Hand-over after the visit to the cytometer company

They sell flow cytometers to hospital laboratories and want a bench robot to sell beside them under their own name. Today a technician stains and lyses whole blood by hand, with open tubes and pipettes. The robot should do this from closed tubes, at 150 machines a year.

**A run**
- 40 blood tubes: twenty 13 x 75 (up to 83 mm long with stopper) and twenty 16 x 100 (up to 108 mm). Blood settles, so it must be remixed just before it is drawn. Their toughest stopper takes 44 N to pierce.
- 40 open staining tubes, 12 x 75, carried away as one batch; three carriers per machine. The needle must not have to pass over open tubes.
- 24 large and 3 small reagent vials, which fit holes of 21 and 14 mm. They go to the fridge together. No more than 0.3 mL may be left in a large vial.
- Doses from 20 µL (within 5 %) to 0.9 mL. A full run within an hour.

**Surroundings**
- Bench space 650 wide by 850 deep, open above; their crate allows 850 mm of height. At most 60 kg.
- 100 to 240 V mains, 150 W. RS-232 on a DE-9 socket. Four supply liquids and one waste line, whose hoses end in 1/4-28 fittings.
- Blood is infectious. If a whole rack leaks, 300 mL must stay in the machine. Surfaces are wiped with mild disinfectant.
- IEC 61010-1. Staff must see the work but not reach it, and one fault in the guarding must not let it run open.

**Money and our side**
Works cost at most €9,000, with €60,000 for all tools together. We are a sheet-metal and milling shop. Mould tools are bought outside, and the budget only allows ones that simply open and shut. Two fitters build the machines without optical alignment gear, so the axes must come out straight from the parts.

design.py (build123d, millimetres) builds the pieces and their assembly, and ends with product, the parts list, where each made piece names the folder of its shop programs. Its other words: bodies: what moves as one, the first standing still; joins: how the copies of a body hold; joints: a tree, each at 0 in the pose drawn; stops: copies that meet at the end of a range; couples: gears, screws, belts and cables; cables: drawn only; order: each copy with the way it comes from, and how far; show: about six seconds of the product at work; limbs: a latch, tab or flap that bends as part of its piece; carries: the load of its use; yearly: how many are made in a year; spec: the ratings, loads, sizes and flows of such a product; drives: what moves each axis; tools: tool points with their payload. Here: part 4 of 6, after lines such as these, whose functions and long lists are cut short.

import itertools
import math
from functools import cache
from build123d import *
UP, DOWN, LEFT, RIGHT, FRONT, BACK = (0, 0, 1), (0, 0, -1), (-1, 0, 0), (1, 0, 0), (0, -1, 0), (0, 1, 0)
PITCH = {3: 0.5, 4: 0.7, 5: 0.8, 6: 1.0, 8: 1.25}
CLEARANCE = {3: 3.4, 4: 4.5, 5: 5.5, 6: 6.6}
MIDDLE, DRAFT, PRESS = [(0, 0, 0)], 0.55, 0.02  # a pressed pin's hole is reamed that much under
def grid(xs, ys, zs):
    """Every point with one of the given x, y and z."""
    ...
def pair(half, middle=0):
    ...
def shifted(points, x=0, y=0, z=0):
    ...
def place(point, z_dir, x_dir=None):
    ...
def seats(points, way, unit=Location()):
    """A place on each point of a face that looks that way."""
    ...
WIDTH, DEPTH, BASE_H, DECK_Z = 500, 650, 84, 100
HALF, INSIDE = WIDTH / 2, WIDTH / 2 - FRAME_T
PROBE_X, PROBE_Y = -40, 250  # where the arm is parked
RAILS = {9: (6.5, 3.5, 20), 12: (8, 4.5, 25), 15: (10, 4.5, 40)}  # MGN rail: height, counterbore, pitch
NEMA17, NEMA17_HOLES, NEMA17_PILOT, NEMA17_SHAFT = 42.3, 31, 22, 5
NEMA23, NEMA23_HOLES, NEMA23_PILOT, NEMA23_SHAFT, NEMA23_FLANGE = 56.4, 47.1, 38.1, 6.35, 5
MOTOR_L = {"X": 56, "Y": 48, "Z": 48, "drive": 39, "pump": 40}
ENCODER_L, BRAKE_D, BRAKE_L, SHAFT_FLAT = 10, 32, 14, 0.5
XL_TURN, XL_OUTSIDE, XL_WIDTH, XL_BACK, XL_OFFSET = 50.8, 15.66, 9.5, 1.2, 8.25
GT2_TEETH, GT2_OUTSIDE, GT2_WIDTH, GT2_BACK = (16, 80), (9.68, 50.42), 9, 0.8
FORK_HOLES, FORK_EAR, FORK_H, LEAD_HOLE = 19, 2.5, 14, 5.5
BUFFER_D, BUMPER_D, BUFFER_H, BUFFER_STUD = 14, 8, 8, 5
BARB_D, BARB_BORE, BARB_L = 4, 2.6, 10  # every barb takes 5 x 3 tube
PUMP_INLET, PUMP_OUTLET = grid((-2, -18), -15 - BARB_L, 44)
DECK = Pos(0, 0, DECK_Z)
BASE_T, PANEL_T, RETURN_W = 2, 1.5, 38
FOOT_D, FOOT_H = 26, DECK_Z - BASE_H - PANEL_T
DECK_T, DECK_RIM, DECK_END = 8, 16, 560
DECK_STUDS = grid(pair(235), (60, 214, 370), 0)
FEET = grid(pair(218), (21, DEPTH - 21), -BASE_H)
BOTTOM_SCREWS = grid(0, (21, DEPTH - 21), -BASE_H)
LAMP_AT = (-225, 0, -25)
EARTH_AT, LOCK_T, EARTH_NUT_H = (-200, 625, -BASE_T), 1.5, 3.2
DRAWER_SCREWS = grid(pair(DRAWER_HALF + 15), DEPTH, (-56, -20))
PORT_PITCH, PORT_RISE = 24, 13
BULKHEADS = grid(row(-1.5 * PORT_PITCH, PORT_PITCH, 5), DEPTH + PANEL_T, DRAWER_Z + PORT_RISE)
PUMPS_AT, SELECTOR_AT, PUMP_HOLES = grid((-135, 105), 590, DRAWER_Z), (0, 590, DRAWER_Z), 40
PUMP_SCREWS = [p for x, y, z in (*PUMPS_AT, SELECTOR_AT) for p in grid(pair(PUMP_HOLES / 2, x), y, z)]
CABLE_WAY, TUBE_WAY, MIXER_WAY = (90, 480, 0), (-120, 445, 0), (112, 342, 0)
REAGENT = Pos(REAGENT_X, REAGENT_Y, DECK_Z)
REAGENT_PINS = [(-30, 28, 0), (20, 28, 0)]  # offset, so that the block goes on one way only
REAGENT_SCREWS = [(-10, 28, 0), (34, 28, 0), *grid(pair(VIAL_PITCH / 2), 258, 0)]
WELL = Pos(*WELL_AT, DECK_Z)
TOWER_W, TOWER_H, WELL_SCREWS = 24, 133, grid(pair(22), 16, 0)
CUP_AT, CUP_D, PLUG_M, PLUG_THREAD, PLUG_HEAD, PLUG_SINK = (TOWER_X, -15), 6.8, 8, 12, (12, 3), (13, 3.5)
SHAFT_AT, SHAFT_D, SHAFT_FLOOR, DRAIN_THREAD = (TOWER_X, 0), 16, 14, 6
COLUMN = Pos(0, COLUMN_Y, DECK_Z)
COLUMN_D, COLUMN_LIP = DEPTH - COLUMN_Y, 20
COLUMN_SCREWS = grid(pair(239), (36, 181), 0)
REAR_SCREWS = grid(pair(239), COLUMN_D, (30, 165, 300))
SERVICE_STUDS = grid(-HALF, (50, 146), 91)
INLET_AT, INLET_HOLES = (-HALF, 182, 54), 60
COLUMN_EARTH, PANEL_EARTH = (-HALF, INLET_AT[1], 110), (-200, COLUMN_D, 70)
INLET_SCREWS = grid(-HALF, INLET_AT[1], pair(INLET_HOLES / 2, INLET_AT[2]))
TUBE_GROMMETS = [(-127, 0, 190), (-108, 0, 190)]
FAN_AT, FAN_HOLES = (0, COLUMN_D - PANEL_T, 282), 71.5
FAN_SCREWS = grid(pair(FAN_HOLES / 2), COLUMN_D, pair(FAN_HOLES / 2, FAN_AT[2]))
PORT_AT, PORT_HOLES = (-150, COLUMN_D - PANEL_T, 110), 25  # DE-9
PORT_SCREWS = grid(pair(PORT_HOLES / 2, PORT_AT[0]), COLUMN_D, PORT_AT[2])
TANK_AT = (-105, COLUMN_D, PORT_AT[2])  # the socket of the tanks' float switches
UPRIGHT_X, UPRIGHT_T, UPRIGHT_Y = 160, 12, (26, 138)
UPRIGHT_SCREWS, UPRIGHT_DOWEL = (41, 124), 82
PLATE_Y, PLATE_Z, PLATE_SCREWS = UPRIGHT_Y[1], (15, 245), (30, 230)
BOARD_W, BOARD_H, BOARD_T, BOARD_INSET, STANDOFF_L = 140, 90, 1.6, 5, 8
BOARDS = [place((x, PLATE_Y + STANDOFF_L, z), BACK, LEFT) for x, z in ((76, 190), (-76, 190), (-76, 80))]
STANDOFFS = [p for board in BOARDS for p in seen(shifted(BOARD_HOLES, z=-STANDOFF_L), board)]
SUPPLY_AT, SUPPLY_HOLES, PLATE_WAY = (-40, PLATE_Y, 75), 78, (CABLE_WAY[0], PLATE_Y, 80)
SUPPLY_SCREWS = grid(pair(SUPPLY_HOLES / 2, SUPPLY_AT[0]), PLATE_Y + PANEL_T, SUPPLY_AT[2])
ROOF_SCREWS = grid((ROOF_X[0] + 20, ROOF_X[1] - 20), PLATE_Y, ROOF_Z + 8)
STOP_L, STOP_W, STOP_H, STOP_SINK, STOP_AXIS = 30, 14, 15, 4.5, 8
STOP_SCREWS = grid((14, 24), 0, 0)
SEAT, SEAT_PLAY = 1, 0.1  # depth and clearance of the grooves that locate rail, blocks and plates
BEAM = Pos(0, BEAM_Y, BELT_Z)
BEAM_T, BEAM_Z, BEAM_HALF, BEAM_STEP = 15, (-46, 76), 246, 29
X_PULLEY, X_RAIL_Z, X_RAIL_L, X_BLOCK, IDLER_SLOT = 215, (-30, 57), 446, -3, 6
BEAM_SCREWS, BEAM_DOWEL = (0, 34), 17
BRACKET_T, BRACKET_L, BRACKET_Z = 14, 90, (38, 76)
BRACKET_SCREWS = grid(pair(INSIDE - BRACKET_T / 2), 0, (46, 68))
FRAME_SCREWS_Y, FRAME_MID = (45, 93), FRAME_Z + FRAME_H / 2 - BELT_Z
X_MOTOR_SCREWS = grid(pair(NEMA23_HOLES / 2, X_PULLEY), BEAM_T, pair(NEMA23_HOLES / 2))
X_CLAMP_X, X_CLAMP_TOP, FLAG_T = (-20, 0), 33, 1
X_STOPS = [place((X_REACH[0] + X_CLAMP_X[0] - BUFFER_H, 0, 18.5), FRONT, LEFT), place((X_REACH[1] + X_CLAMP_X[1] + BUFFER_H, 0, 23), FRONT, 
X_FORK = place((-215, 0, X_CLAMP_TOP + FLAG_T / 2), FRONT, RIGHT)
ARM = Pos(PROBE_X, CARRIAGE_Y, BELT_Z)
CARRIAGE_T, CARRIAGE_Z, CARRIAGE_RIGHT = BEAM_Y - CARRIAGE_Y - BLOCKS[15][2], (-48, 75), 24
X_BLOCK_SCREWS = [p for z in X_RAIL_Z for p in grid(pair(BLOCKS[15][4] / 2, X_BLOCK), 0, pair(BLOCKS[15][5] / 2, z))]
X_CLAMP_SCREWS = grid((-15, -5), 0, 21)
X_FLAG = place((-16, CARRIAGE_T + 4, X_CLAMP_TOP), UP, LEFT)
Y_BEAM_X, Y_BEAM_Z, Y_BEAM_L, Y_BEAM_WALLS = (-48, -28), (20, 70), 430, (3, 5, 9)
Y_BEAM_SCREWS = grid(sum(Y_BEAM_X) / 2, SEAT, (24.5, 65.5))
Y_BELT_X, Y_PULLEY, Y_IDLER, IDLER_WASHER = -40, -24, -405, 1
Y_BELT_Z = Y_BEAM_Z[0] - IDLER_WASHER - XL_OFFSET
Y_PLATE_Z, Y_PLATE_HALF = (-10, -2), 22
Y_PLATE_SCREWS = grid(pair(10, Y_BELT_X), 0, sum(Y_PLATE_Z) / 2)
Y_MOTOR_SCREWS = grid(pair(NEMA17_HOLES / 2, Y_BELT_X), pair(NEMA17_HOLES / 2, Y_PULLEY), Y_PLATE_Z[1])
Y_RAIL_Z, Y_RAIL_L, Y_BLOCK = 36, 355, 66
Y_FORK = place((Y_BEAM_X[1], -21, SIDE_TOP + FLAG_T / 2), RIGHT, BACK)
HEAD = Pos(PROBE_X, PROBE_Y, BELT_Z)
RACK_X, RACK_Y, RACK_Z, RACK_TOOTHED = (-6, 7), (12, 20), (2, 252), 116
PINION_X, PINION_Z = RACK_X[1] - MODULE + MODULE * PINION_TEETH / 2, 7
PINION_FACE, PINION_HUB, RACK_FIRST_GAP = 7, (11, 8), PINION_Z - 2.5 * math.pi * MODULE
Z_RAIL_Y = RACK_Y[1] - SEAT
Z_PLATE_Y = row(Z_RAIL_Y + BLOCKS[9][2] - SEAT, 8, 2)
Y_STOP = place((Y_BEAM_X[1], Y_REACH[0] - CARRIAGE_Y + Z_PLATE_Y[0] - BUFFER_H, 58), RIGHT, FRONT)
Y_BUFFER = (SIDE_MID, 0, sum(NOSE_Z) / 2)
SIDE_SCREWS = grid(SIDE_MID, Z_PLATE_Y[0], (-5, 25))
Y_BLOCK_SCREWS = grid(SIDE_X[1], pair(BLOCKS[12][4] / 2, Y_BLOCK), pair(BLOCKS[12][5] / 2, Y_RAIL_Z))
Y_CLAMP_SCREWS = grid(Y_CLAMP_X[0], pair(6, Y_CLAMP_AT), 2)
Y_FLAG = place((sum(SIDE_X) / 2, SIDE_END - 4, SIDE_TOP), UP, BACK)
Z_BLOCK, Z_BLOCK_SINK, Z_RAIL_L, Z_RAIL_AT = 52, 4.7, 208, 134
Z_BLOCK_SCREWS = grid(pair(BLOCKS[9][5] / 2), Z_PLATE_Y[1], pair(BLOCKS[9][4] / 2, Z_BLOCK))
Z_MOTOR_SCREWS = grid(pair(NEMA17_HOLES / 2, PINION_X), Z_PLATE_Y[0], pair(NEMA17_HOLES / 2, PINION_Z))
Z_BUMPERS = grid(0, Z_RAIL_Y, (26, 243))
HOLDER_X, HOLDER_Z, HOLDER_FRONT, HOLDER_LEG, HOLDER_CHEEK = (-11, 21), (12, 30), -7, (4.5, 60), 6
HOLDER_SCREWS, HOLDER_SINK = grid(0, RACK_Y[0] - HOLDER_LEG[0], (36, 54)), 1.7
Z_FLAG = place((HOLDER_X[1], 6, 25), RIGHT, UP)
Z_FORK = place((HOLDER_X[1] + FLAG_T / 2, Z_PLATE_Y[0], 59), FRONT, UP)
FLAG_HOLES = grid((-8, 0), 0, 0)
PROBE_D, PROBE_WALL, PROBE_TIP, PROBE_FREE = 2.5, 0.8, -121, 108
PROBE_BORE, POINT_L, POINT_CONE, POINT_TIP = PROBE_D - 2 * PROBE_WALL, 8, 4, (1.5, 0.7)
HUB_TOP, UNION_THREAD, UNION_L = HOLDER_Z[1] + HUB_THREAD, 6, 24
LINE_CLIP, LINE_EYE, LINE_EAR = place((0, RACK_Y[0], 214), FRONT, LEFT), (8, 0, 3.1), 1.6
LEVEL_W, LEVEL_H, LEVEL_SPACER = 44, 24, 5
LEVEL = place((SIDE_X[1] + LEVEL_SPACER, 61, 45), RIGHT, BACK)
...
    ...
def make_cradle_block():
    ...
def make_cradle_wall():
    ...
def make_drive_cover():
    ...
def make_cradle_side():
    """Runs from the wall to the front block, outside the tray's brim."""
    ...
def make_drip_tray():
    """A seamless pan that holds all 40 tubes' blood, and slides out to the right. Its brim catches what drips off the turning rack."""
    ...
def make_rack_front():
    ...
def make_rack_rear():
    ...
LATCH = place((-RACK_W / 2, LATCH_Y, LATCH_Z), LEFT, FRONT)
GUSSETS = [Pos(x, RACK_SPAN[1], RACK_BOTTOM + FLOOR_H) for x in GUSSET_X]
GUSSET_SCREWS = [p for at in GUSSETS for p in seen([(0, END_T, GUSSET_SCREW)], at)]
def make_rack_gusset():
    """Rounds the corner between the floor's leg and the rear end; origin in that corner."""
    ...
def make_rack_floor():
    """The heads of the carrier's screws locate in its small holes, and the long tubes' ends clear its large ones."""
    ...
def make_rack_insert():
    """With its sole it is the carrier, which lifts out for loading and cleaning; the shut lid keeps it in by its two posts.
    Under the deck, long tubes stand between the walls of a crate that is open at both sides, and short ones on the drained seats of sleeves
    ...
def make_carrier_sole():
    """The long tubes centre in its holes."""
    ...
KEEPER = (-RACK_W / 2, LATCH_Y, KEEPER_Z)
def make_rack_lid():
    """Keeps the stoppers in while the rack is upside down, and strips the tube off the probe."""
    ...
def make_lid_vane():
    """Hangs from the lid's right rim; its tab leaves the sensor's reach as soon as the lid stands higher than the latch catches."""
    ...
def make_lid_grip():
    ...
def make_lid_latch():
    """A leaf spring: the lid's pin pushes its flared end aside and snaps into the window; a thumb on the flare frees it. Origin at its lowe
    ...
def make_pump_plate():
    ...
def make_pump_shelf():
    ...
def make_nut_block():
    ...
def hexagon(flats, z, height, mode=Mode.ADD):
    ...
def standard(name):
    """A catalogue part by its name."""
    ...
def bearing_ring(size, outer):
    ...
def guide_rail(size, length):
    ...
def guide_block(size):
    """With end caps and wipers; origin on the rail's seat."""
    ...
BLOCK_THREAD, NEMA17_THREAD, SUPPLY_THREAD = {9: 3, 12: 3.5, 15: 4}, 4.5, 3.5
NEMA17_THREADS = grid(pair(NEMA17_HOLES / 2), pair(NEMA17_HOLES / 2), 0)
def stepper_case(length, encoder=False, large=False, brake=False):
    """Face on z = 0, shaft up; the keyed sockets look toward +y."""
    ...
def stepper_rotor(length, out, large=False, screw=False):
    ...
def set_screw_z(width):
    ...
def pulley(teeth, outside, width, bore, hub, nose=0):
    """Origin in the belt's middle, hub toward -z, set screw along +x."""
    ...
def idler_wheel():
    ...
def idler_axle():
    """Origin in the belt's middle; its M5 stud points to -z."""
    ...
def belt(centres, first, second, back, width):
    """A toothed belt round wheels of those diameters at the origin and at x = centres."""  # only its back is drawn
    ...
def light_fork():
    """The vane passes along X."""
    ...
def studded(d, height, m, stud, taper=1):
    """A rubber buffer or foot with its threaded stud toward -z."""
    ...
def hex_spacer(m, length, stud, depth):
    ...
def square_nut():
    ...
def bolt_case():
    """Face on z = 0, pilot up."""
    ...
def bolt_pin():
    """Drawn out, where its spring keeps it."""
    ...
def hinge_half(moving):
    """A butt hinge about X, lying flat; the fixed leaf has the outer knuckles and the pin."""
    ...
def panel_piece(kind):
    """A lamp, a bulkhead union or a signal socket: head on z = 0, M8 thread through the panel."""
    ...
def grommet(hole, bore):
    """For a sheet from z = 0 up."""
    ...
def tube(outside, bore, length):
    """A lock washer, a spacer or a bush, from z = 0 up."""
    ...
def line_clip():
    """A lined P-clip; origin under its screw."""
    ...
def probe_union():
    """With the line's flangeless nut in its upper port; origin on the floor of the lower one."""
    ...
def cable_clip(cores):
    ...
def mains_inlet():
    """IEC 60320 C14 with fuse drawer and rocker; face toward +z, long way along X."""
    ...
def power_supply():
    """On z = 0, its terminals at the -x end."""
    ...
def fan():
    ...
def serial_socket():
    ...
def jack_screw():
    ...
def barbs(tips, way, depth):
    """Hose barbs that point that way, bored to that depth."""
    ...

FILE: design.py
@cache
def diaphragm_pump():
    """Stands on its rubber foot on z = 0."""
    with BuildPart() as pump:
        pad(Plane.XY, pair(26), pair(15), 8, 3)
        pad(Plane.XY.offset(8), (-26, 6), pair(15), 44, 4)
        bosses([(6, 0, 24)], RIGHT, 28, 46)
        barbs([PUMP_INLET, PUMP_OUTLET], FRONT, BARB_L + 2)
        holes(grid(pair(PUMP_HOLES / 2), 0, 0), DOWN, 4, 7.5)
    return pump.part


SELECTOR_INLETS, SELECTOR_OUTLET = grid([x for x, _, _ in BULKHEADS[:4]], 13 + BARB_L, PORT_RISE), (-50 - BARB_L, 0, PORT_RISE)


def selector_valve():
    """Four solenoids on a manifold, which stands on z = 0."""
    with BuildPart() as valve:
        block(pair(50), pair(13), (0, 20))
        bosses([(x, 0, 20) for x, _, _ in SELECTOR_INLETS], UP, 20, 34)
        barbs(SELECTOR_INLETS, BACK, SELECTOR_INLETS[0][1])
        barbs([SELECTOR_OUTLET], LEFT, 98)
        holes(grid(pair(PUMP_HOLES / 2), 0, 0), DOWN, 4, 8)
    return valve.part


def drain_fitting():
    with BuildPart() as fitting:
        hexagon(10, 0, 10)
        bosses(MIDDLE, DOWN, 6, DRAIN_THREAD)
        barbs([(0, 0, 10 + BARB_L)], UP, 10 + BARB_L + DRAIN_THREAD)
    return fitting.part


def cup_plug():
    """Origin on the face that seals."""
    d, height = PLUG_HEAD
    with BuildPart() as plug:
        turned([(0, -PLUG_THREAD), (PLUG_M - 1, -PLUG_THREAD), (PLUG_M, 0.5 - PLUG_THREAD), (PLUG_M, 0), (d, 0), (d, height), (0, height)])
        hexagon(4, height, -height, Mode.SUBTRACT)
    return plug.part

def hood_switch():
    """Drawn with its plunger pressed by the hood's rim."""
    with BuildPart() as switch:
        pad(Plane.XZ, pair(16), (-5, REST_TOP - 3), 10, 2)
        block(pair(2), (-8.5, -4), (REST_TOP - 3, REST_TOP))
        for x in pair(4):
            block(pair(2.4, x), (-5.4, -4.6), (-12, -5))
        holes(grid(pair(SWITCH_HOLES / 2), 0, 0), BACK, 3.3, 10)
    return switch.part


def barrel_switch(d, length):
    """A reed switch or an inductive sensor: its tip on z = 0, its leads at the far end."""
    with BuildPart() as barrel:
        turned([(0, 0), (d - 1.2, 0), (d, 0.6), (d, length), (0, length)])
    return barrel.part


def lead_nut():
    with BuildPart() as nut:
        turned([(8, -11.5), (10.2, -11.5), (10.2, 0), (22, 0), (22, NUT_FLANGE), (8, NUT_FLANGE)])
        holes(grid(0, pair(8), 0), DOWN, 3.5, NUT_FLANGE)
    return nut.part


VALVE_PORT, VALVE_REACH = VALVE_Z + 12, 15 + BARB_L


def syringe_valve():
    """A two-way valve on each side of the syringe's tee, and a pressure sensor in that; with both open the wash pump flushes straight through the probe."""
    left, right = grid(pair(VALVE_REACH), SYRINGE_Y, VALVE_PORT)
    with BuildPart() as valve:
        pad(Plane.XZ, pair(15), (VALVE_Z, VALVE_Z + 30), 24, 2)
        bosses(grid(pair(6.5), SYRINGE_Y, VALVE_Z + 30), UP, 12, 12)
        bosses([left], RIGHT, 8, BARB_L)  # the probe line's flangeless nut
        barbs([right], RIGHT, BARB_L)
        holes([left], LEFT, 1.5, 2 * VALVE_REACH)
        holes([(0, SYRINGE_Y, VALVE_Z)], DOWN, 6.35, VALVE_THREAD)
        holes([(0, SYRINGE_Y, VALVE_Z)], DOWN, 1.5, VALVE_PORT - VALVE_Z)
        holes(shifted(VALVE_SCREWS, y=-PUMP_T), BACK, 3, 8)
    return valve.part


def syringe_barrel():
    """6.5 bore: 1 mL in 30 mm. Origin at its shoulder."""
    length = BARREL_Z[1] - BARREL_Z[0]
    with BuildPart() as barrel:
        turned([(6.5, -length), (13, -length), (13, 6 - length), (11, 6 - length), (11, -8), (13, -8), (13, 0), (6.35, 0), (6.35, SYRINGE_NOSE), (1.5, SYRINGE_NOSE), (1.5, -8), (6.5, -8)])
    return barrel.part


def syringe_plunger():
    eye = PLUNGER_Z - BARREL_Z[1]
    with BuildPart() as plunger:
        turned([(0, eye), (4, eye), (4, -14), (6.46, -14), (6.46, -8.5), (0, -8.5)])
        bosses([(0, -3, eye)], BACK, 11, 6)
        holes([(0, -3, eye)], FRONT, CLEARANCE[4], 6)
    return plunger.part


# ---- Where the drives' parts stand
X_MOTOR = BEAM * place((X_PULLEY, BEAM_T, 0), FRONT, UP)
X_WHEELS = [BEAM * place((x, -XL_OFFSET, 0), FRONT, UP) for x in (X_PULLEY, -X_PULLEY)]
Y_MOTOR = ARM * place((Y_BELT_X, Y_PULLEY, Y_PLATE_Z[0]), UP, FRONT)
Y_WHEELS = [ARM * place((Y_BELT_X, Y_PULLEY, Y_BELT_Z), UP, FRONT), ARM * place((Y_BELT_X, Y_IDLER, Y_BELT_Z), DOWN, FRONT)]
Z_MOTOR = HEAD * place((PINION_X, Z_PLATE_Y[1], PINION_Z), FRONT, RIGHT)
PINION = HEAD * place((PINION_X, RACK_Y[0] + 0.5, PINION_Z), BACK, RIGHT)
PUMP_MOTOR = PUMP * Pos(0, SCREW_Y, 0)
DRIVES = [CAROUSEL_DRIVE, MIXER_DRIVE]
DRIVE_MOTOR = place((DRIVE_CENTRES, 0, -HOUSING_L), DOWN, RIGHT)
DRIVE_WHEELS = [place((x, 0, DRIVE_BELT_Z), DOWN, BACK) for x in (DRIVE_CENTRES, 0)]
FORKS = [BEAM * X_FORK, ARM * Y_FORK, HEAD * Z_FORK, PUMP * PUMP_FORK, *(drive * DRIVE_FORK for drive in DRIVES)]
FLIP = Pos(0, 0, FLAG_T) * Rot(180, 0, 0)
FLAGS = [ARM * X_FLAG, HEAD * Y_FLAG, PUMP * PUMP_FLAG, HEAD * Z_FLAG]
RESTS = [RAIL_PLACES[side] * Pos(x, 0, 0) for side in ("front", "rear") for x in pair(REST_X)]
SWITCHES, REEDS = [RAIL_PLACES["rear"] * Pos(x, 0, 0) for x in SWITCH_X], seats(grid(pair(REED_X), REED_DEPTH, 0), FRONT, RAIL_PLACES["front"])
LID_SENSOR = RACK * place(SENSOR_AT, BACK)
SYRINGE = PUMP * Pos(0, SYRINGE_Y, BARREL_Z[1])
BUSHES = [FORKS[0] * Pos(0, 0, -BEAM_T), FORKS[2] * Pos(0, 0, Z_PLATE_Y[0] - Z_PLATE_Y[1]), PUMP * place(VALVE_LEAD, FRONT),
          *(RAIL_PLACES[side] * place(point, way) for side, points in LEAD_WAYS.items() for point, way in zip(points, (BACK, UP)))]
STOPS = [*(BEAM * stop for stop in X_STOPS), ARM * Y_STOP]
BUFFERS = [*(stop * place((0, 0, STOP_AXIS), LEFT) for stop in STOPS), ARM * place(Y_BUFFER, FRONT)]


def on(units, points, way=UP, lift=0):
    """Places on the same points of one or several units, that far out from the face."""
    return [seat * Pos(0, 0, lift) for unit in (units if isinstance(units, list) else [units]) for seat in seats(points, way, unit)]


FRAME_SEATS = [seat for side in (-1, 1) for seat in on(BEAM, grid(side * INSIDE, FRAME_SCREWS_Y, FRAME_MID), (-side, 0, 0), BRACKET_T)]
HANDLE_SEATS = [seat for at, feet in zip(HANDLES, HANDLE_FEET) for seat in on(SHIELD * at, feet, DOWN, SHIELD_T)]
EARTH_SEATS = on(DECK, [EARTH_AT], lift=BASE_T) + on(COLUMN, [COLUMN_EARTH], RIGHT, PANEL_T) + on(COLUMN, [PANEL_EARTH], FRONT, PANEL_T)
EARTH_SEATS += on(EARTH_SEATS[0], MIDDLE, lift=LOCK_T + EARTH_NUT_H)  # the bonding leads lie on the nut that holds the inlet's earth


def on_drives(at):
    return [drive * at for drive in DRIVES]


def rail_screws(units, size, length):
    return on(units, rail_holes(size, length), lift=RAILS[size][0] - RAILS[size][1])


def set_screw(wheels, width, bore, length):
    return on(wheels, [(bore / 2 - SHAFT_FLAT + length, 0, set_screw_z(width))], RIGHT)


# Catalogue name and places of each fastener; a place's +z is the way it comes from.
# Set screws, the fan's nuts and all screws in metal on moving bodies go in with medium thread lock.
FASTENERS = {
    "Deck stud": ("STUD M4x15", on(DECK, DECK_STUDS, DOWN)),
    "Deck nut": ("ISO4032 M4", on(DECK, DECK_STUDS, DOWN, DECK_T)),
    "Earth stud": ("STUD M4x15", on(DECK, [EARTH_AT]) + on(COLUMN, [COLUMN_EARTH], RIGHT) + on(COLUMN, [PANEL_EARTH], FRONT)),
    "Earth nut": ("ISO4032 M4", [seat * Pos(0, 0, LOCK_T) for seat in EARTH_SEATS]),
    "Foot clinch nut": ("CLINCH M5", on(DECK, FEET, lift=BASE_T)),
    "Bottom clinch nut": ("CLINCH M4", on(DECK, BOTTOM_SCREWS, lift=BASE_T)),
    "Bottom screw": ("ISO7380 M4x8", on(DECK, BOTTOM_SCREWS, DOWN, PANEL_T)),
    "Lamp nut": ("ISO4035 M8", on(DECK, [LAMP_AT], BACK, BASE_T)),
    "Drawer clinch nut": ("CLINCH M4", on(DECK, DRAWER_SCREWS, FRONT, BASE_T)),
    "Drawer screw": ("ISO7380 M4x8", on(DECK, DRAWER_SCREWS, BACK, PANEL_T)),
    "Union nut": ("ISO4035 M8", on(DECK, BULKHEADS, FRONT, PANEL_T)),
    "Pump screw": ("ISO7380 M4x8", on(DECK, PUMP_SCREWS, DOWN, PANEL_T)),
    "Reagent pin": ("ISO2338 4x16", on(REAGENT, REAGENT_PINS, lift=-DECK_T)),
    "Reagent screw": ("ISO4762 M4x16", on(REAGENT, REAGENT_SCREWS, DOWN, -6)),
    "Well screw": ("ISO4762 M4x16", on(WELL, WELL_SCREWS, DOWN, DECK_T)),
    "Foot dowel": ("ISO2338 6x20", on(COLUMN, grid(pair(UPRIGHT_X), UPRIGHT_DOWEL, -DECK_T))),
    "Upright screw": ("ISO4762 M6x25", on(COLUMN, grid(pair(UPRIGHT_X), UPRIGHT_SCREWS, -DECK_T), DOWN)),
    "Column clinch nut": ("CLINCH M4", on(COLUMN, COLUMN_SCREWS, lift=PANEL_T)),
    "Column screw": ("ISO7380 M4x8", on(COLUMN, COLUMN_SCREWS, DOWN, BASE_T)),
    "Guard stud": ("STUD M4x10", on(COLUMN, GUARD_STUDS[-1] + GUARD_STUDS[1], BACK)),
    "Guard nut": ("ISO4032 M4", on(COLUMN, GUARD_STUDS[-1] + GUARD_STUDS[1], BACK, 2 * PANEL_T)),
    "Guard screw": ("ISO7380 M3x6", on(COLUMN, GUARD_SCREWS[-1] + GUARD_SCREWS[1], DOWN, PANEL_T)),
    "Rear clinch nut": ("CLINCH M4", on(COLUMN, REAR_SCREWS, FRONT, 2 * PANEL_T)),
    "Rear screw": ("ISO7380 M4x8", on(COLUMN, REAR_SCREWS, BACK)),
    "Service stud": ("STUD M3x8", on(COLUMN, SERVICE_STUDS, RIGHT)),
    "Service nut": ("ISO4032 M3", on(COLUMN, SERVICE_STUDS, RIGHT, 2 * PANEL_T)),
    "Inlet clinch nut": ("CLINCH M3", on(COLUMN, INLET_SCREWS, RIGHT, PANEL_T)),
    "Inlet screw": ("ISO7380 M3x10", on(COLUMN, INLET_SCREWS, LEFT, 4)),
    "Fan screw": ("ISO7380 M4x30", on(COLUMN, FAN_SCREWS, BACK)),
    "Fan nut": ("ISO4032 M4", on(COLUMN, FAN_SCREWS, FRONT, PANEL_T + 25)),
    "Tank socket nut": ("ISO4035 M8", on(COLUMN, [TANK_AT], FRONT, PANEL_T)),
    "Plate screw": ("ISO7380 M4x8", on(COLUMN, grid(pair(UPRIGHT_X), PLATE_Y, PLATE_SCREWS), BACK, PANEL_T)),
    "Standoff": ("STANDOFF M3x8", on(COLUMN, STANDOFFS, BACK)),
    "Board screw": ("ISO7380 M3x6", on(COLUMN, STANDOFFS, BACK, STANDOFF_L + BOARD_T)),
    "Supply washer": ("ISO7089 M3", on(COLUMN, SUPPLY_SCREWS, BACK)),
    "Supply screw": ("ISO4762 M3x5", on(COLUMN, SUPPLY_SCREWS, BACK, 0.5)),
    "Roof clinch nut": ("CLINCH M3", on(COLUMN, ROOF_SCREWS, FRONT, PANEL_T)),
    "Roof screw": ("ISO7380 M3x6", on(COLUMN, ROOF_SCREWS, BACK, PANEL_T)),
    "Beam dowel": ("ISO2338 6x20", on(BEAM, grid(pair(UPRIGHT_X), BEAM_T + 12, BEAM_DOWEL), FRONT)),
    "Beam screw": ("ISO4762 M6x25", on(BEAM, grid(pair(UPRIGHT_X), 0, BEAM_SCREWS), FRONT, -6.5)),
    "Bracket screw": ("ISO4762 M5x20", on(BEAM, BRACKET_SCREWS, FRONT, -5.5)),
    "Frame washer": ("ISO7089 M5", FRAME_SEATS),
    "Frame screw": ("ISO4762 M5x25", on(FRAME_SEATS, MIDDLE, lift=1)),
    "X rail screw": ("ISO4762 M3x12", rail_screws([BEAM * rail for rail in X_RAILS], 15, X_RAIL_L)),
    "X motor screw": ("ISO4762 M4x16", on(BEAM, X_MOTOR_SCREWS, BACK, NEMA23_FLANGE)),
    "X set screw": ("ISO4026 M3x4", set_screw(X_WHEELS[0], XL_WIDTH, NEMA23_SHAFT, 4)),
    "Idler washer": ("ISO7089 M5", on(BEAM, [(-X_PULLEY, BEAM_T, 0)], BACK) + on(ARM, [(Y_BELT_X, Y_IDLER, Y_BEAM_Z[0])], DOWN)),
    "Idler nut": ("ISO4032 M5", on(BEAM, [(-X_PULLEY, BEAM_T, 0)], BACK, 1)),
    "Stop screw": ("ISO4762 M4x16", on(STOPS, STOP_SCREWS, lift=STOP_H - STOP_SINK)),
    "Fork screw": ("ISO4762 M3x6", on(FORKS, FORK_SCREWS, lift=FORK_EAR)),
    "Flag screw": ("ISO7380 M3x6", on(FLAGS[:3], FLAG_HOLES, lift=FLAG_T)),
    "Z flag screw": ("ISO7380 M3x8", on(FLAGS[3], FLAG_HOLES, lift=FLAG_T)),
    "X block screw": ("ISO4762 M3x10", on(ARM, X_BLOCK_SCREWS, FRONT, -3.5)),
    "X clamp screw": ("ISO4762 M3x16", on(ARM, X_CLAMP_SCREWS, FRONT)),
    "Y beam screw": ("ISO4762 M5x20", on(ARM, Y_BEAM_SCREWS, BACK, CARRIAGE_T - SEAT - 5.5)),
    "Y plate screw": ("ISO4762 M4x16", on(ARM, Y_PLATE_SCREWS, BACK, CARRIAGE_T - 4.5)),
    "Y motor screw": ("ISO4762 M3x12", on(ARM, Y_MOTOR_SCREWS)),
    "Y set screw": ("ISO4026 M3x4", set_screw(Y_WHEELS[0], XL_WIDTH, NEMA17_SHAFT, 4)),
    "Y rail screw": ("ISO4762 M3x8", rail_screws(ARM * Y_RAIL, 12, Y_RAIL_L)),
    "Y block screw": ("ISO4762 M3x6", on(HEAD, Y_BLOCK_SCREWS, RIGHT, -3)),
    "Y clamp screw": ("ISO4762 M3x25", on(HEAD, Y_CLAMP_SCREWS, LEFT)),
    "Side screw": ("ISO4762 M3x12", on(HEAD, SIDE_SCREWS, FRONT, -3.5)),
    "Z block screw": ("ISO4762 M3x5", on(HEAD, Z_BLOCK_SCREWS, BACK, -Z_BLOCK_SINK)),
    "Z motor screw": ("ISO4762 M3x8", on(HEAD, Z_MOTOR_SCREWS, FRONT, -3.5)),
    "Z set screw": ("ISO4026 M3x3", on(PINION, [(NEMA17_SHAFT / 2 - SHAFT_FLAT + 3, 0, PINION_FACE + PINION_HUB[1] / 2)], RIGHT)),
    "Level screw": ("ISO7380 M3x6", on(HEAD * LEVEL, LEVEL_HOLES, lift=BOARD_T)),
    "Z rail screw": ("ISO4762 M3x8", rail_screws(HEAD * Z_RAIL, 9, Z_RAIL_L)),
    "Holder screw": ("ISO7380 M3x8", on(HEAD, HOLDER_SCREWS, FRONT, -HOLDER_SINK)),
    "Line clip screw": ("ISO7380 M3x6", on(HEAD * LINE_CLIP, MIDDLE, lift=LINE_EAR)),
    "Probe nut": ("ISO4035 M6", on(HEAD, [(0, 0, HOLDER_Z[1])])),
    "X tray screw": ("ISO7380 M3x8", on(BEAM, X_TRAY_SCREWS[1:], lift=PANEL_T)),
    "Y tray screw, thread lock": ("ISO7380 M3x8", on(ARM, Y_TRAY_SCREWS[::2], lift=Y_TRAY_T)),
    "X mast screw": ("ISO7380 M3x6", on(ARM, X_MAST_SCREWS, lift=PANEL_T)),
    "Y mast screw": ("ISO7380 M3x8", on(HEAD, Y_MAST_SCREWS, BACK, PANEL_T)),
    "Tray clip screw": ("ISO7380 M3x8", on(CLIPS[::2], CLIP_SCREW, lift=CLIP_T)),
    "Mast clinch nut": ("CLINCH M3", on(CLIPS[1::2], CLIP_SCREW, DOWN, PANEL_T)),
    "Mast clip screw": ("ISO7380 M3x6", on(CLIPS[1::2], CLIP_SCREW, lift=CLIP_T)),
    "Corner screw": ("TAPPING 3.5x16", on(CORNERS, CORNER_SCREWS, DOWN)),
    "Rest screw": ("ISO4762 M4x20", on(RESTS, grid(pair(REST_HOLES / 2), 0, 0), FRONT, REST_T)),
    "Switch screw": ("ISO4762 M3x16", on(RAIL_PLACES["rear"], SWITCH_SCREWS, FRONT, 10)),
    "Reed nut": ("ISO4032 M5", on(REEDS, MIDDLE, lift=REED_DEPTH)),
    "Hood washer": ("NYLON M4", [HOOD * fixing for fixing in HOOD_FIXINGS]),
    "Hood screw": ("ISO7380 M4x12", [HOOD * fixing * Pos(0, 0, WASHER_T) for fixing in HOOD_FIXINGS]),
    "Handle washer": ("ISO7089 M4", HANDLE_SEATS),
    "Handle spring washer": ("DIN137 M4", [seat * Pos(0, 0, WASHER_T) for seat in HANDLE_SEATS]),
    "Handle screw": ("ISO7380 M4x16", [seat * Pos(0, 0, WASHER_T + WAVE_T) for seat in HANDLE_SEATS]),
    "Drive screw": ("ISO4762 M4x50", on(DRIVES, DRIVE_SCREWS, DOWN, HOUSING_L + DRIVE_PLATE_T)),
    "Drive motor screw": ("ISO4762 M3x6", on(DRIVES, DRIVE_MOTOR_SCREWS, DOWN)),
    "Small pulley set screw": ("ISO4026 M3x4", set_screw(on_drives(DRIVE_WHEELS[0]), GT2_WIDTH, NEMA17_SHAFT, 4)),
    "Large pulley set screw": ("ISO4026 M3x5", set_screw(on_drives(DRIVE_WHEELS[1]), GT2_WIDTH, 8, 5)),
    "Disc screw, thread lock": ("ISO7380 M4x12", on(DRIVES, [(0, 0, DISC_Z - DISC_T)], DOWN, END_CAP_L)),
    "Hub screw": ("ISO10642 M3x8", on(PLATTER, PLATTER_SCREWS)),
    "Drive pin": ("ISO2338 4x12", on(PLATTER, [KEY_AT], lift=-7)),
    "Carousel screw": ("TAPPING 2.9x9.5", on(CAROUSELS, POSTS, lift=CAROUSEL_H - CAROUSEL_WALL - POST_L + POST_FLOOR)),
    "Cradle side screw": ("ISO7380 M4x8", on(CRADLE, CRADLE_SIDE_SCREWS, lift=CRADLE_SIDE_T)),
    "Block screw": ("ISO4762 M5x20", on(CRADLE, BLOCK_SCREWS, DOWN, DECK_T)),
    "Wall screw": ("ISO4762 M4x20", on(CRADLE, WALL_SCREWS, DOWN, DECK_T)),
    "Cover screw": ("ISO7380 M3x6", on(CRADLE, COVER_SCREWS, lift=PANEL_T)),
    "Bolt screw": ("ISO4762 M3x8", on(BOLT, BOLT_SCREWS, lift=DECK_T - 3.5)),
    "Sensor nut": ("ISO4035 M8x1", [RACK * place((SENSOR_AT[0], y, SENSOR_AT[2]), way) for y, way in ((MIXER_Y - DECK_T, FRONT), (MIXER_Y, BACK))]),
    "Trunnion": ("ISO2338 8x24", on(RACK, [(0, RACK_SPAN[0], 0)], FRONT)),
    "Flange screw": ("ISO4762 M3x10", on(MIXER_DRIVE, FLANGE_SCREWS, lift=END_T - 3.5)),
    "Floor screw": ("ISO4762 M3x16", [seat for y, way in zip(RACK_ENDS, (FRONT, BACK)) for seat in on(RACK, grid(FLOOR_SCREWS_X, y, FLOOR_SCREWS_Z), way, -3.5)]),
    "Gusset screw": ("ISO4762 M3x12", on(RACK, GUSSET_SCREWS, BACK, -3.5)),
    "Insert screw": ("TAPPING 2.9x9.5", on(RACK, INSERT_SCREWS, DOWN)),
    "Vane screw": ("ISO7380 M3x10", on(RACK, VANE_SCREWS, RIGHT, VANE_SPACER + PANEL_T)),
    "Latch screw": ("ISO7380 M3x6", on(RACK * LATCH, LATCH_HOLES, lift=LATCH_T)),
    "Keeper pin": ("ISO2338 3x8", on(RACK, [KEEPER], LEFT, -KEEPER_DEPTH)),
    "Lid hinge screw": ("ISO7380 M3x6", on([RACK * HINGE * leaf for leaf in LEAVES], HINGE_HOLES, lift=LEAF_T)),
    "Pump fixing screw, thread lock": ("ISO7380 M4x8", on(PUMP, PUMP_FIXINGS, FRONT, PANEL_T)),
    "Shelf screw": ("ISO10642 M4x16", on(PUMP, SHELF_SCREWS, FRONT)),
    "Pump motor screw": ("ISO4762 M3x12", on(PUMP, PUMP_MOTOR_SCREWS)),
    "Pump rail screw": ("ISO4762 M3x8", rail_screws(PUMP * PUMP_RAIL, 9, PUMP_RAIL_L)),
    "Pump block screw": ("ISO4762 M3x30", on(PUMP, PUMP_BLOCK_SCREWS, BACK)),
    "Nut screw": ("ISO4762 M3x8", on(PUMP, NUT_SCREWS, lift=NUT_FLANGE)),
    "Valve screw": ("ISO4762 M3x12", on(PUMP, VALVE_SCREWS, BACK)),
    "Plunger screw": ("ISO4762 M4x12", on(PUMP, [(0, SYRINGE_Y - 3, PLUNGER_Z)], FRONT)),
}


def fasteners(name):
    return [seat * standard(FASTENERS[name][0]) for seat in FASTENERS[name][1]]


def each(places, shape):
    return [at * shape for at in places]


if __name__ == "__main__":
    assembly = Compound(children=[
        DECK * make_base(),  # Base-1
        DECK * make_deck(),  # Deck-1
        DECK * Pos(0, 0, -BASE_H) * make_bottom_panel(),  # Bottom panel-1
        *each(on(DECK, FEET, DOWN, PANEL_T), studded(FOOT_D, FOOT_H, 5, 8, 2)),  # Foot
        *each(EARTH_SEATS, tube(8, 4.3, LOCK_T)),  # Toothed washer
        DECK * place(LAMP_AT, FRONT) * panel_piece("lamp"),  # Lamp-1
        *each([DECK * Pos(*way[:2], -DECK_T) for way in (MIXER_WAY, TUBE_WAY)], tube(16, 13.5, 20)),  # Deck bush
        DECK * make_pump_drawer(),  # Pump drawer-1
        *each(on(DECK, BULKHEADS, BACK), panel_piece("union")),  # Bulkhead union
        *each([DECK * Pos(*at) for at in PUMPS_AT], diaphragm_pump()),  # Diaphragm pump
        DECK * Pos(*SELECTOR_AT) * selector_valve(),  # Selector valve-1

        REAGENT * make_reagent_block(),  # Reagent block-1
        REAGENT * make_chill_plate(),  # Chill plate-1
        WELL * make_wash_well(),  # Wash well-1
        WELL * place((*SHAFT_AT, 0), DOWN) * drain_fitting(),  # Drain fitting-1
        WELL * place((*CUP_AT, PLUG_SINK[1]), DOWN) * cup_plug(),  # Cup plug-1
        COLUMN * make_column(),  # Column-1
        COLUMN * make_left_side_guard(),  # Left side guard-1
        COLUMN * make_right_side_guard(),  # Right side guard-1
        COLUMN * Pos(PANEL_T - HALF, 0, 0) * make_service_panel(),  # Service panel-1
        COLUMN * Pos(0, COLUMN_D, 0) * make_rear_panel(),  # Rear panel-1
        COLUMN * place(INLET_AT, LEFT, UP) * mains_inlet(),  # Mains inlet-1
        COLUMN * place(FAN_AT, FRONT, RIGHT) * fan(),  # Fan-1
        COLUMN * place(PORT_AT, FRONT, RIGHT) * serial_socket(),  # Serial socket-1
        *each(on(COLUMN, PORT_SCREWS, BACK), jack_screw()),  # Port screw
        COLUMN * place(TANK_AT, BACK) * panel_piece("socket"),  # Tank socket-1
        *each(on(COLUMN, TUBE_GROMMETS, BACK), grommet(12, 7)),  # Tube grommet
        *each([COLUMN * Pos(x, 0, 0) for x in pair(UPRIGHT_X)], make_upright()),  # Upright
        COLUMN * Pos(0, PLATE_Y, 0) * make_board_plate(),  # Board plate-1
        COLUMN * place(PLATE_WAY, BACK) * grommet(42, 37),  # Cable grommet-1
        COLUMN * place(SUPPLY_AT, FRONT, RIGHT) * power_supply(),  # Power supply-1
        COLUMN * make_supply_cover(),  # Supply cover-1
        *each([COLUMN * at for at in BOARDS[:2]], make_stepper_board()),  # Stepper board
        COLUMN * BOARDS[2] * make_controller_board(),  # Controller board-1
        BEAM * make_x_beam(),  # X beam-1
        *each([BEAM * Pos(x, 0, 0) for x in pair(INSIDE - BRACKET_T / 2)], make_frame_bracket()),  # Frame bracket
        *each([BEAM * at for at in X_RAILS], guide_rail(15, X_RAIL_L)),  # X rail
        *each([BEAM * place((PROBE_X + X_BLOCK, 0, z), FRONT, RIGHT) for z in X_RAIL_Z], guide_block(15)),  # X block
        X_MOTOR * stepper_case(MOTOR_L["X"], encoder=True, large=True),  # X motor-1
        X_MOTOR * stepper_rotor(MOTOR_L["X"], 24, large=True),  # X rotor-1
        X_WHEELS[0] * pulley(10, XL_OUTSIDE, XL_WIDTH, NEMA23_SHAFT, 14),  # X pulley-1
        *each([X_WHEELS[1], Y_WHEELS[1]], idler_axle()),  # Idler axle
        *each([X_WHEELS[1], Y_WHEELS[1]], idler_wheel()),  # Idler wheel
        ARM * Pos(Y_BELT_X, Y_IDLER, Y_BEAM_Z[0] + Y_BEAM_WALLS[2]) * square_nut(),  # Square nut-1
        BEAM * place((X_PULLEY, -XL_OFFSET, 0), FRONT, LEFT) * belt(2 * X_PULLEY, XL_OUTSIDE, XL_OUTSIDE, XL_BACK, XL_WIDTH),  # X belt-1
        *each(STOPS, make_stop_block()),  # Stop block
        *each(BUFFERS, studded(BUFFER_D, BUFFER_H, 4, BUFFER_STUD)),  # Buffer
        *each(on(HEAD, Z_BUMPERS, BACK), studded(BUMPER_D, BUFFER_H, 4, BUFFER_STUD)),  # Z bumper
        *each(FORKS, light_fork()),  # Home sensor
        *each(BUSHES, tube(LEAD_HOLE, LEAD_HOLE - 1.5, 6)),  # Cable bush
        *each([FLAGS[0] * FLIP, FLAGS[1], FLAGS[2] * FLIP], make_home_flag()),  # Home flag
        FLAGS[3] * FLIP * make_z_flag(),  # Z flag-1
        ARM * make_x_carriage(),  # X carriage-1
        ARM * make_x_belt_clamp(),  # X belt clamp-1
        ARM * make_y_beam(),  # Y beam-1
        ARM * make_y_motor_plate(),  # Y motor plate-1
        Y_MOTOR * stepper_case(MOTOR_L["Y"], encoder=True),  # Y motor-1
        Y_MOTOR * stepper_rotor(MOTOR_L["Y"], 24),  # Y rotor-1
        Y_WHEELS[0] * pulley(10, XL_OUTSIDE, XL_WIDTH, NEMA17_SHAFT, 14),  # Y pulley-1
        Y_WHEELS[0] * belt(Y_PULLEY - Y_IDLER, XL_OUTSIDE, XL_OUTSIDE, XL_BACK, XL_WIDTH),  # Y belt-1
        ARM * Y_RAIL * guide_rail(12, Y_RAIL_L),  # Y rail-1
        HEAD * place((Y_BEAM_X[1], Y_BLOCK, Y_RAIL_Z), RIGHT, BACK) * guide_block(12),  # Y block-1
        HEAD * make_y_carriage(),  # Y carriage-1
        HEAD * make_y_belt_clamp(),  # Y belt clamp-1
        HEAD * make_z_plate(),  # Z plate-1
        *each(on(HEAD * LEVEL, LEVEL_HOLES, lift=-LEVEL_SPACER), hex_spacer(3, LEVEL_SPACER, 5, 4.9)),  # Level spacer
        HEAD * LEVEL * make_level_board(),  # Level board-1
        Z_MOTOR * stepper_case(MOTOR_L["Z"], encoder=True, brake=True),  # Z motor-1
        Z_MOTOR * stepper_rotor(MOTOR_L["Z"], 22),  # Z rotor-1
        PINION * make_z_pinion(),  # Z pinion-1
        HEAD * place((0, Z_RAIL_Y, Z_BLOCK), BACK, UP) * guide_block(9),  # Z block-1
        HEAD * Z_RAIL * guide_rail(9, Z_RAIL_L),  # Z rail-1
        HEAD * make_z_rack(),  # Z rack-1
        HEAD * make_probe_holder(),  # Probe holder-1
        HEAD * Pos(0, 0, HOLDER_Z[0]) * make_probe_hub(),  # Probe hub-1
        HEAD * place((0, 0, PROBE_TIP + POINT_L), FRONT, UP) * make_probe(),  # Probe-1
        HEAD * Pos(0, 0, PROBE_TIP) * make_probe_point(),  # Probe point-1
        HEAD * Pos(0, 0, HUB_TOP) * probe_union(),  # Probe union-1
        HEAD * LINE_CLIP * line_clip(),  # Line clip-1
        BEAM * make_x_cable_tray(),  # X cable tray-1
        ARM * make_x_cable_mast(),  # X cable mast-1
        ARM * make_y_cable_tray(),  # Y cable tray-1
        HEAD * make_y_cable_mast(),  # Y cable mast-1
        *each(CLIPS[:2], cable_clip(X_CORES)),  # Wide clip
        *each(CLIPS[2:], cable_clip(Y_CORES)),  # Narrow clip
        RAIL_PLACES["left"] * make_left_frame_rail(),  # Left frame rail-1
        RAIL_PLACES["right"] * make_right_frame_rail(),  # Right frame rail-1
        RAIL_PLACES["front"] * make_front_frame_rail(),  # Front frame rail-1
        RAIL_PLACES["rear"] * make_rear_frame_rail(),  # Rear frame rail-1
        *each(CORNERS, make_frame_corner()),  # Frame corner
        NAME_PLATE * make_name_plate(),  # Name plate-1
        *each(RESTS[:2], make_hood_rest()),  # Hood rest
        *each(RESTS[2:], make_hood_bracket()),  # Hood bracket
        *each(on([RAIL_PLACES["left"], RAIL_PLACES["right"]], SIDE_PADS, BACK), standard("FOOT 8x8")),  # Side pad
        *each(on(RAIL_PLACES["rear"], REAR_PADS, BACK), standard("FOOT 8x4")),  # Rear pad
        *each(SWITCHES, hood_switch()),  # Hood switch
        *each(REEDS, barrel_switch(5, REED_L)),  # Shield switch
        HOOD * make_hood(),  # Hood-1
        *each([HOOD * Pos(x, HOOD_Y[0], 0) for x in pair(HOOK_X)], make_hood_hook()),  # Hood hook
        SHIELD * make_shield(),  # Shield-1
        *each([SHIELD * Pos(s * (SHIELD_HALF - 2 * SHIELD_T), 0, -2 * SHIELD_T) * Rot(0, 45 * (s - 1), 0) for s in (-1, 1)], make_shield_corner()),  # Shield corner
        *each([SHIELD * Pos(x, 0, -2 * SHIELD_T) * Rot(SHIELD_SKEW, 0, 0) * Pos(0, 0, GLIDE_Z) for x in pair(SHIELD_HALF - SHIELD_T / 2)], make_shield_glide()),  # Shield glide
        *each([SHIELD * at for at in LEDGES], make_shield_ledge()),  # Shield ledge
        *each(on(SHIELD, SHIELD_MAGNETS, DOWN), standard("MAGNET 12x4")),  # Shield magnet
        SHIELD * HANDLES[0] * make_top_handle(),  # Top handle-1
        *each([SHIELD * at for at in HANDLES[1:]], make_side_handle()),  # Side handle
        *each(DRIVES, make_drive_housing()),  # Drive housing
        *each(DRIVES, make_spindle()),  # Spindle
        *each(DRIVES, make_drive_plate()),  # Drive plate
        *each([*on(DRIVES, MIDDLE, lift=-HOUSING_L), RACK * place((0, BLOCK_T, 0), FRONT)], bearing_ring("608", True)),  # Bearing outer ring
        *each([*on(DRIVES, MIDDLE, lift=-HOUSING_L), RACK * place((0, BLOCK_T, 0), FRONT)], bearing_ring("608", False)),  # Bearing inner ring
        CAROUSEL_DRIVE * Pos(0, 0, SPIGOT_L - LIP_T - BEARINGS["6900"][3]) * bearing_ring("6900", True),  # Top bearing outer ring-1
        CAROUSEL_DRIVE * Pos(0, 0, SPIGOT_L - LIP_T - BEARINGS["6900"][3]) * bearing_ring("6900", False),  # Top bearing inner ring-1
        CAROUSEL_DRIVE * Pos(0, 0, BEARINGS["608"][3] - HOUSING_L) * make_carousel_sleeve(),  # Carousel sleeve-1
        MIXER_DRIVE * Pos(0, 0, BEARINGS["608"][3] - HOUSING_L) * make_rack_sleeve(),  # Rack sleeve-1
        *each(on(DRIVES, MIDDLE, DOWN, HOUSING_L), make_pulley_collar()),  # Pulley collar
        *each(on_drives(DRIVE_MOTOR), stepper_case(MOTOR_L["drive"])),  # Drive motor
        *each(on_drives(DRIVE_MOTOR * Rot(0, 0, -90)), stepper_rotor(MOTOR_L["drive"], 24)),  # Drive rotor
        *each(on_drives(DRIVE_WHEELS[0]), pulley(GT2_TEETH[0], GT2_OUTSIDE[0], GT2_WIDTH, NEMA17_SHAFT, 14)),  # Small pulley
        *each(on_drives(DRIVE_WHEELS[1]), pulley(GT2_TEETH[1], GT2_OUTSIDE[1], GT2_WIDTH, 8, 18, nose=3)),  # Large pulley
        *each(on_drives(Pos(0, 0, DRIVE_BELT_Z)), belt(DRIVE_CENTRES, GT2_OUTSIDE[1], GT2_OUTSIDE[0], GT2_BACK, GT2_WIDTH)),  # Drive belt
        *each(on_drives(Pos(0, 0, DISC_Z)), make_code_disc()),  # Code disc
        *each(on(DRIVES, [(0, 0, DISC_Z - DISC_T)], DOWN), make_spindle_cap()),  # Spindle cap
        PLATTER * make_carousel_hub(),  # Carousel hub-1
        *each(CAROUSELS, make_carousel_base()),  # Carousel base
        *each([at * Pos(0, 0, CAROUSEL_WALL + k * TIER_H) for at in CAROUSELS for k in (1, 2)], make_carousel_tier()),  # Carousel tier
        *each([at * Pos(0, 0, CAROUSEL_H - CAROUSEL_WALL) for at in CAROUSELS], make_carousel_cap()),  # Carousel cap
        CRADLE * make_cradle_block(),  # Cradle block-1
        CRADLE * make_cradle_wall(),  # Cradle wall-1
        CRADLE * make_drive_cover(),  # Drive cover-1
        CRADLE * make_drip_tray(),  # Drip tray-1
        CRADLE * make_cradle_side(),  # Cradle side-1
        BOLT * bolt_case(),  # Index bolt-1
        BOLT * bolt_pin(),  # Index pin-1
        LID_SENSOR * barrel_switch(8, SENSOR_L),  # Lid sensor-1
        RACK * make_rack_front(),  # Rack front-1
        RACK * place((0, RACK_ENDS[0], 0), FRONT) * make_trunnion_collar(),  # Trunnion collar-1
        RACK * make_rack_rear(),  # Rack rear-1
        RACK * make_rack_floor(),  # Rack floor-1
        *each([RACK * at for at in GUSSETS], make_rack_gusset()),  # Rack gusset
        RACK * make_rack_insert(),  # Rack insert-1
        RACK * make_carrier_sole(),  # Carrier sole-1
        RACK * make_rack_lid(),  # Rack lid-1
        RACK * make_lid_vane(),  # Lid vane-1
        *each(on(RACK, VANE_SCREWS, RIGHT), tube(6, 3.2, VANE_SPACER)),  # Vane spacer
        RACK * Pos(0, GRIP_Y, RACK_TOP + LID_T) * make_lid_grip(),  # Lid grip-1
        RACK * LATCH * make_lid_latch(),  # Lid latch-1
        RACK * HINGE * hinge_half(False),  # Lid hinge-1
        RACK * HINGE * hinge_half(True),  # Lid hinge leaf-1
        PUMP * make_pump_plate(),  # Pump plate-1
        PUMP * make_pump_shelf(),  # Pump shelf-1
        PUMP * make_nut_block(),  # Nut block-1
        PUMP_MOTOR * stepper_case(MOTOR_L["pump"]),  # Syringe motor-1
        PUMP_MOTOR * stepper_rotor(MOTOR_L["pump"], 95, screw=True),  # Lead screw-1
        PUMP * Pos(0, SCREW_Y, NUT_BLOCK[2][1]) * lead_nut(),  # Lead nut-1
        PUMP * PUMP_RAIL * guide_rail(9, PUMP_RAIL_L),  # Syringe rail-1
        PUMP * place((PUMP_RAIL_X, PUMP_T, PLUNGER_Z), BACK, UP) * guide_block(9),  # Syringe block-1
        PUMP * place((0, NUT_BLOCK[1][0], PLUNGER_Z), FRONT) * hex_spacer(4, 25, 7, 9),  # Plunger pin-1
        PUMP * syringe_valve(),  # Syringe valve-1
        SYRINGE * syringe_barrel(),  # Syringe barrel-1
        SYRINGE * syringe_plunger(),  # Syringe plunger-1
        *fasteners("Deck stud"),  # Deck stud
        *fasteners("Deck nut"),  # Deck nut
        *fasteners("Earth stud"),  # Earth stud
        *fasteners("Earth nut"),  # Earth nut
        *fasteners("Foot clinch nut"),  # Foot clinch nut
        *fasteners("Bottom clinch nut"),  # Bottom clinch nut
        *fasteners("Bottom screw"),  # Bottom screw
        *fasteners("Lamp nut"),  # Lamp nut
        *fasteners("Drawer clinch nut"),  # Drawer clinch nut
        *fasteners("Drawer screw"),  # Drawer screw
        *fasteners("Union nut"),  # Union nut
        *fasteners("Pump screw"),  # Pump screw
        *fasteners("Reagent pin"),  # Reagent pin
        *fasteners("Reagent screw"),  # Reagent screw
        *fasteners("Well screw"),  # Well screw
        *fasteners("Foot dowel"),  # Foot dowel
        *fasteners("Upright screw"),  # Upright screw
        *fasteners("Column clinch nut"),  # Column clinch nut
        *fasteners("Column screw"),  # Column screw
        *fasteners("Guard stud"),  # Guard stud
        *fasteners("Guard nut"),  # Guard nut
        *fasteners("Guard screw"),  # Guard screw
        *fasteners("Rear clinch nut"),  # Rear clinch nut
        *fasteners("Rear screw"),  # Rear screw
        *fasteners("Service stud"),  # Service stud
        *fasteners("Service nut"),  # Service nut
        *fasteners("Inlet clinch nut"),  # Inlet clinch nut
        *fasteners("Inlet screw"),  # Inlet screw
        *fasteners("Fan screw"),  # Fan screw
        *fasteners("Fan nut"),  # Fan nut
        *fasteners("Tank socket nut"),  # Tank socket nut
        *fasteners("Plate screw"),  # Plate screw
        *fasteners("Standoff"),  # Standoff
        *fasteners("Board screw"),  # Board screw
        *fasteners("Supply washer"),  # Supply washer
        *fasteners("Supply screw"),  # Supply screw
        *fasteners("Roof clinch nut"),  # Roof clinch nut
        *fasteners("Roof screw"),  # Roof screw
        *fasteners("Beam dowel"),  # Beam dowel
        *fasteners("Beam screw"),  # Beam screw
        *fasteners("Bracket screw"),  # Bracket screw
        *fasteners("Frame washer"),  # Frame washer
        *fasteners("Frame screw"),  # Frame screw
        *fasteners("X rail screw"),  # X rail screw
        *fasteners("X motor screw"),  # X motor screw
        *fasteners("X set screw"),  # X set screw
        *fasteners("Idler washer"),  # Idler washer
        *fasteners("Idler nut"),  # Idler nut
        *fasteners("Stop screw"),  # Stop screw
        *fasteners("Fork screw"),  # Fork screw
        *fasteners("Flag screw"),  # Flag screw
        *fasteners("Z flag screw"),  # Z flag screw
        *fasteners("X block screw"),  # X block screw
        *fasteners("X clamp screw"),  # X clamp screw
        *fasteners("Y beam screw"),  # Y beam screw
        *fasteners("Y plate screw"),  # Y plate screw
        *fasteners("Y motor screw"),  # Y motor screw
        *fasteners("Y set screw"),  # Y set screw
        *fasteners("Y rail screw"),  # Y rail screw
        *fasteners("Y block screw"),  # Y block screw
        *fasteners("Y clamp screw"),  # Y clamp screw
        *fasteners("Side screw"),  # Side screw
        *fasteners("Z block screw"),  # Z block screw
        *fasteners("Z motor screw"),  # Z motor screw
        *fasteners("Z set screw"),  # Z set screw
        *fasteners("Level screw"),  # Level screw
        *fasteners("Z rail screw"),  # Z rail screw
        *fasteners("Holder screw"),  # Holder screw
        *fasteners("Line clip screw"),  # Line clip screw
        *fasteners("Probe nut"),  # Probe nut
        *fasteners("X tray screw"),  # X tray screw
        *fasteners("Y tray screw, thread lock"),  # Y tray screw, thread lock
        *fasteners("X mast screw"),  # X mast screw
        *fasteners("Y mast screw"),  # Y mast screw
        *fasteners("Tray clip screw"),  # Tray clip screw
        *fasteners("Mast clinch nut"),  # Mast clinch nut
        *fasteners("Mast clip screw"),  # Mast clip screw
        *fasteners("Corner screw"),  # Corner screw
        *fasteners("Rest screw"),  # Rest screw
        *fasteners("Switch screw"),  # Switch screw
        *fasteners("Reed nut"),  # Reed nut
        *fasteners("Hood washer"),  # Hood washer
        *fasteners("Hood screw"),  # Hood screw
        *fasteners("Handle washer"),  # Handle washer
        *fasteners("Handle spring washer"),  # Handle spring washer
        *fasteners("Handle screw"),  # Handle screw
        *fasteners("Drive screw"),  # Drive screw
        *fasteners("Drive motor screw"),  # Drive motor screw
        *fasteners("Small pulley set screw"),  # Small pulley set screw
        *fasteners("Large pulley set screw"),  # Large pulley set screw
        *fasteners("Disc screw, thread lock"),  # Disc screw, thread lock
        *fasteners("Hub screw"),  # Hub screw
        *fasteners("Drive pin"),  # Drive pin
        *fasteners("Carousel screw"),  # Carousel screw
        *fasteners("Cradle side screw"),  # Cradle side screw
        *fasteners("Block screw"),  # Block screw
        *fasteners("Wall screw"),  # Wall screw
        *fasteners("Cover screw"),  # Cover screw
        *fasteners("Bolt screw"),  # Bolt screw
        *fasteners("Sensor nut"),  # Sensor nut
        *fasteners("Trunnion"),  # Trunnion
        *fasteners("Flange screw"),  # Flange screw
        *fasteners("Floor screw"),  # Floor screw
        *fasteners("Gusset screw"),  # Gusset screw
        *fasteners("Insert screw"),  # Insert screw
        *fasteners("Vane screw"),  # Vane screw
        *fasteners("Latch screw"),  # Latch screw
        *fasteners("Keeper pin"),  # Keeper pin
        *fasteners("Lid hinge screw"),  # Lid hinge screw
        *fasteners("Pump fixing screw, thread lock"),  # Pump fixing screw, thread lock
        *fasteners("Shelf screw"),  # Shelf screw
        *fasteners("Pump motor screw"),  # Pump motor screw
        *fasteners("Pump rail screw"),  # Pump rail screw
        *fasteners("Pump block screw"),  # Pump block screw
        *fasteners("Nut screw"),  # Nut screw
        *fasteners("Valve screw"),  # Valve screw
        *fasteners("Plunger screw"),  # Plunger screw
    ])


# ---- The product
def copies(name, *numbers):
    """Those copies of a piece; without numbers the only one, or all of a fastener."""
    return [f"{name}-{k}" for k in numbers or range(1, len(FASTENERS[name][1]) + 1 if name in FASTENERS else 2)]


def named(*names):
    """A name with a number is one copy, a name without is the only one, or all of a fastener."""
    return [copy for name in names for copy in ([name] if name[-1].isdigit() else copies(name))]


def spot(unit, point=(0, 0, 0)):
    return [round(v, 3) for v in (unit * Pos(*point)).position]


def heading(unit, way=UP):
    return [round(v, 5) for v in (unit * Pos(*way)).position - unit.position]


def put(way, travel, *names):
    return {"put": [copy for name in names for copy in ([name] if name[0] == "@" else named(name))], "from": list(way), "travel": travel}


def first(*names):
    return {"put": [copy for name in names for copy in ([name] if name[0] == "@" else named(name))]}


def wound(name):
    # An endless belt is laid over its wheels while they are slack; its clamp is pushed over it later
    return {"put": [name], "in_place": "wound"}


def group(name, *steps):
    return {"group": name, "steps": list(steps)}


def led(name, *moves, only=()):
    """A step for fasteners that reach their place round a corner; the moves lead from there outward."""
    return {"put": copies(name, *only), "path": [list(move) for move in moves]}


def fit(name, *numbers, more=4):
    """Steps that bring those copies of a fastener in along their axes."""
    standard_name, places = FASTENERS[name]
    length, ways = float((standard_name.split("x") + ["12"])[1]), {}
    for k in numbers or range(1, len(places) + 1):
        ways.setdefault(tuple(heading(places[k - 1])), []).append(f"{name}-{k}")
    return [put(way, length + more, *names) for way, names in ways.items()]


def threads(points, way, d, depth, male=False, pitch=None):
    """Threads that run from those points against that way."""
    return [{"male": male, "d": d, "pitch": pitch or PITCH[d], "from": list(p), "to": [u - depth * w for u, w in zip(p, way)]} for p in points]


def bought(name, finish, grams, material="steel", **more):
    return {"bought": name, "finish": finish, "grams": grams, "material": material, **more}


def motor(case, rotor, name, grams, large=False, **more):
    return {case: bought(name, "black paint", 0.75 * grams, threads=[] if large else threads(NEMA17_THREADS, UP, 3, NEMA17_THREAD)), rotor: bought(name, "steel", 0.25 * grams, **more)}


def guide(axis, size, length):
    return {f"{axis} rail": bought(f"MGN{size} profile rail, {length} long", "steel", length * {9: 0.38, 12: 0.65, 15: 1.06}[size]),
            f"{axis} block": bought(f"MGN{size}H block with wipers", "steel", {9: 26, 12: 54, 15: 92}[size], threads=threads(block_holes(size), UP, 3, BLOCK_THREAD[size]))}


def wheel(name, grams, width, hub):
    return bought(name, "aluminium", grams, "aluminium", threads=threads([(hub / 2, 0, set_screw_z(width))], RIGHT, 3, hub / 2 - 2.5))
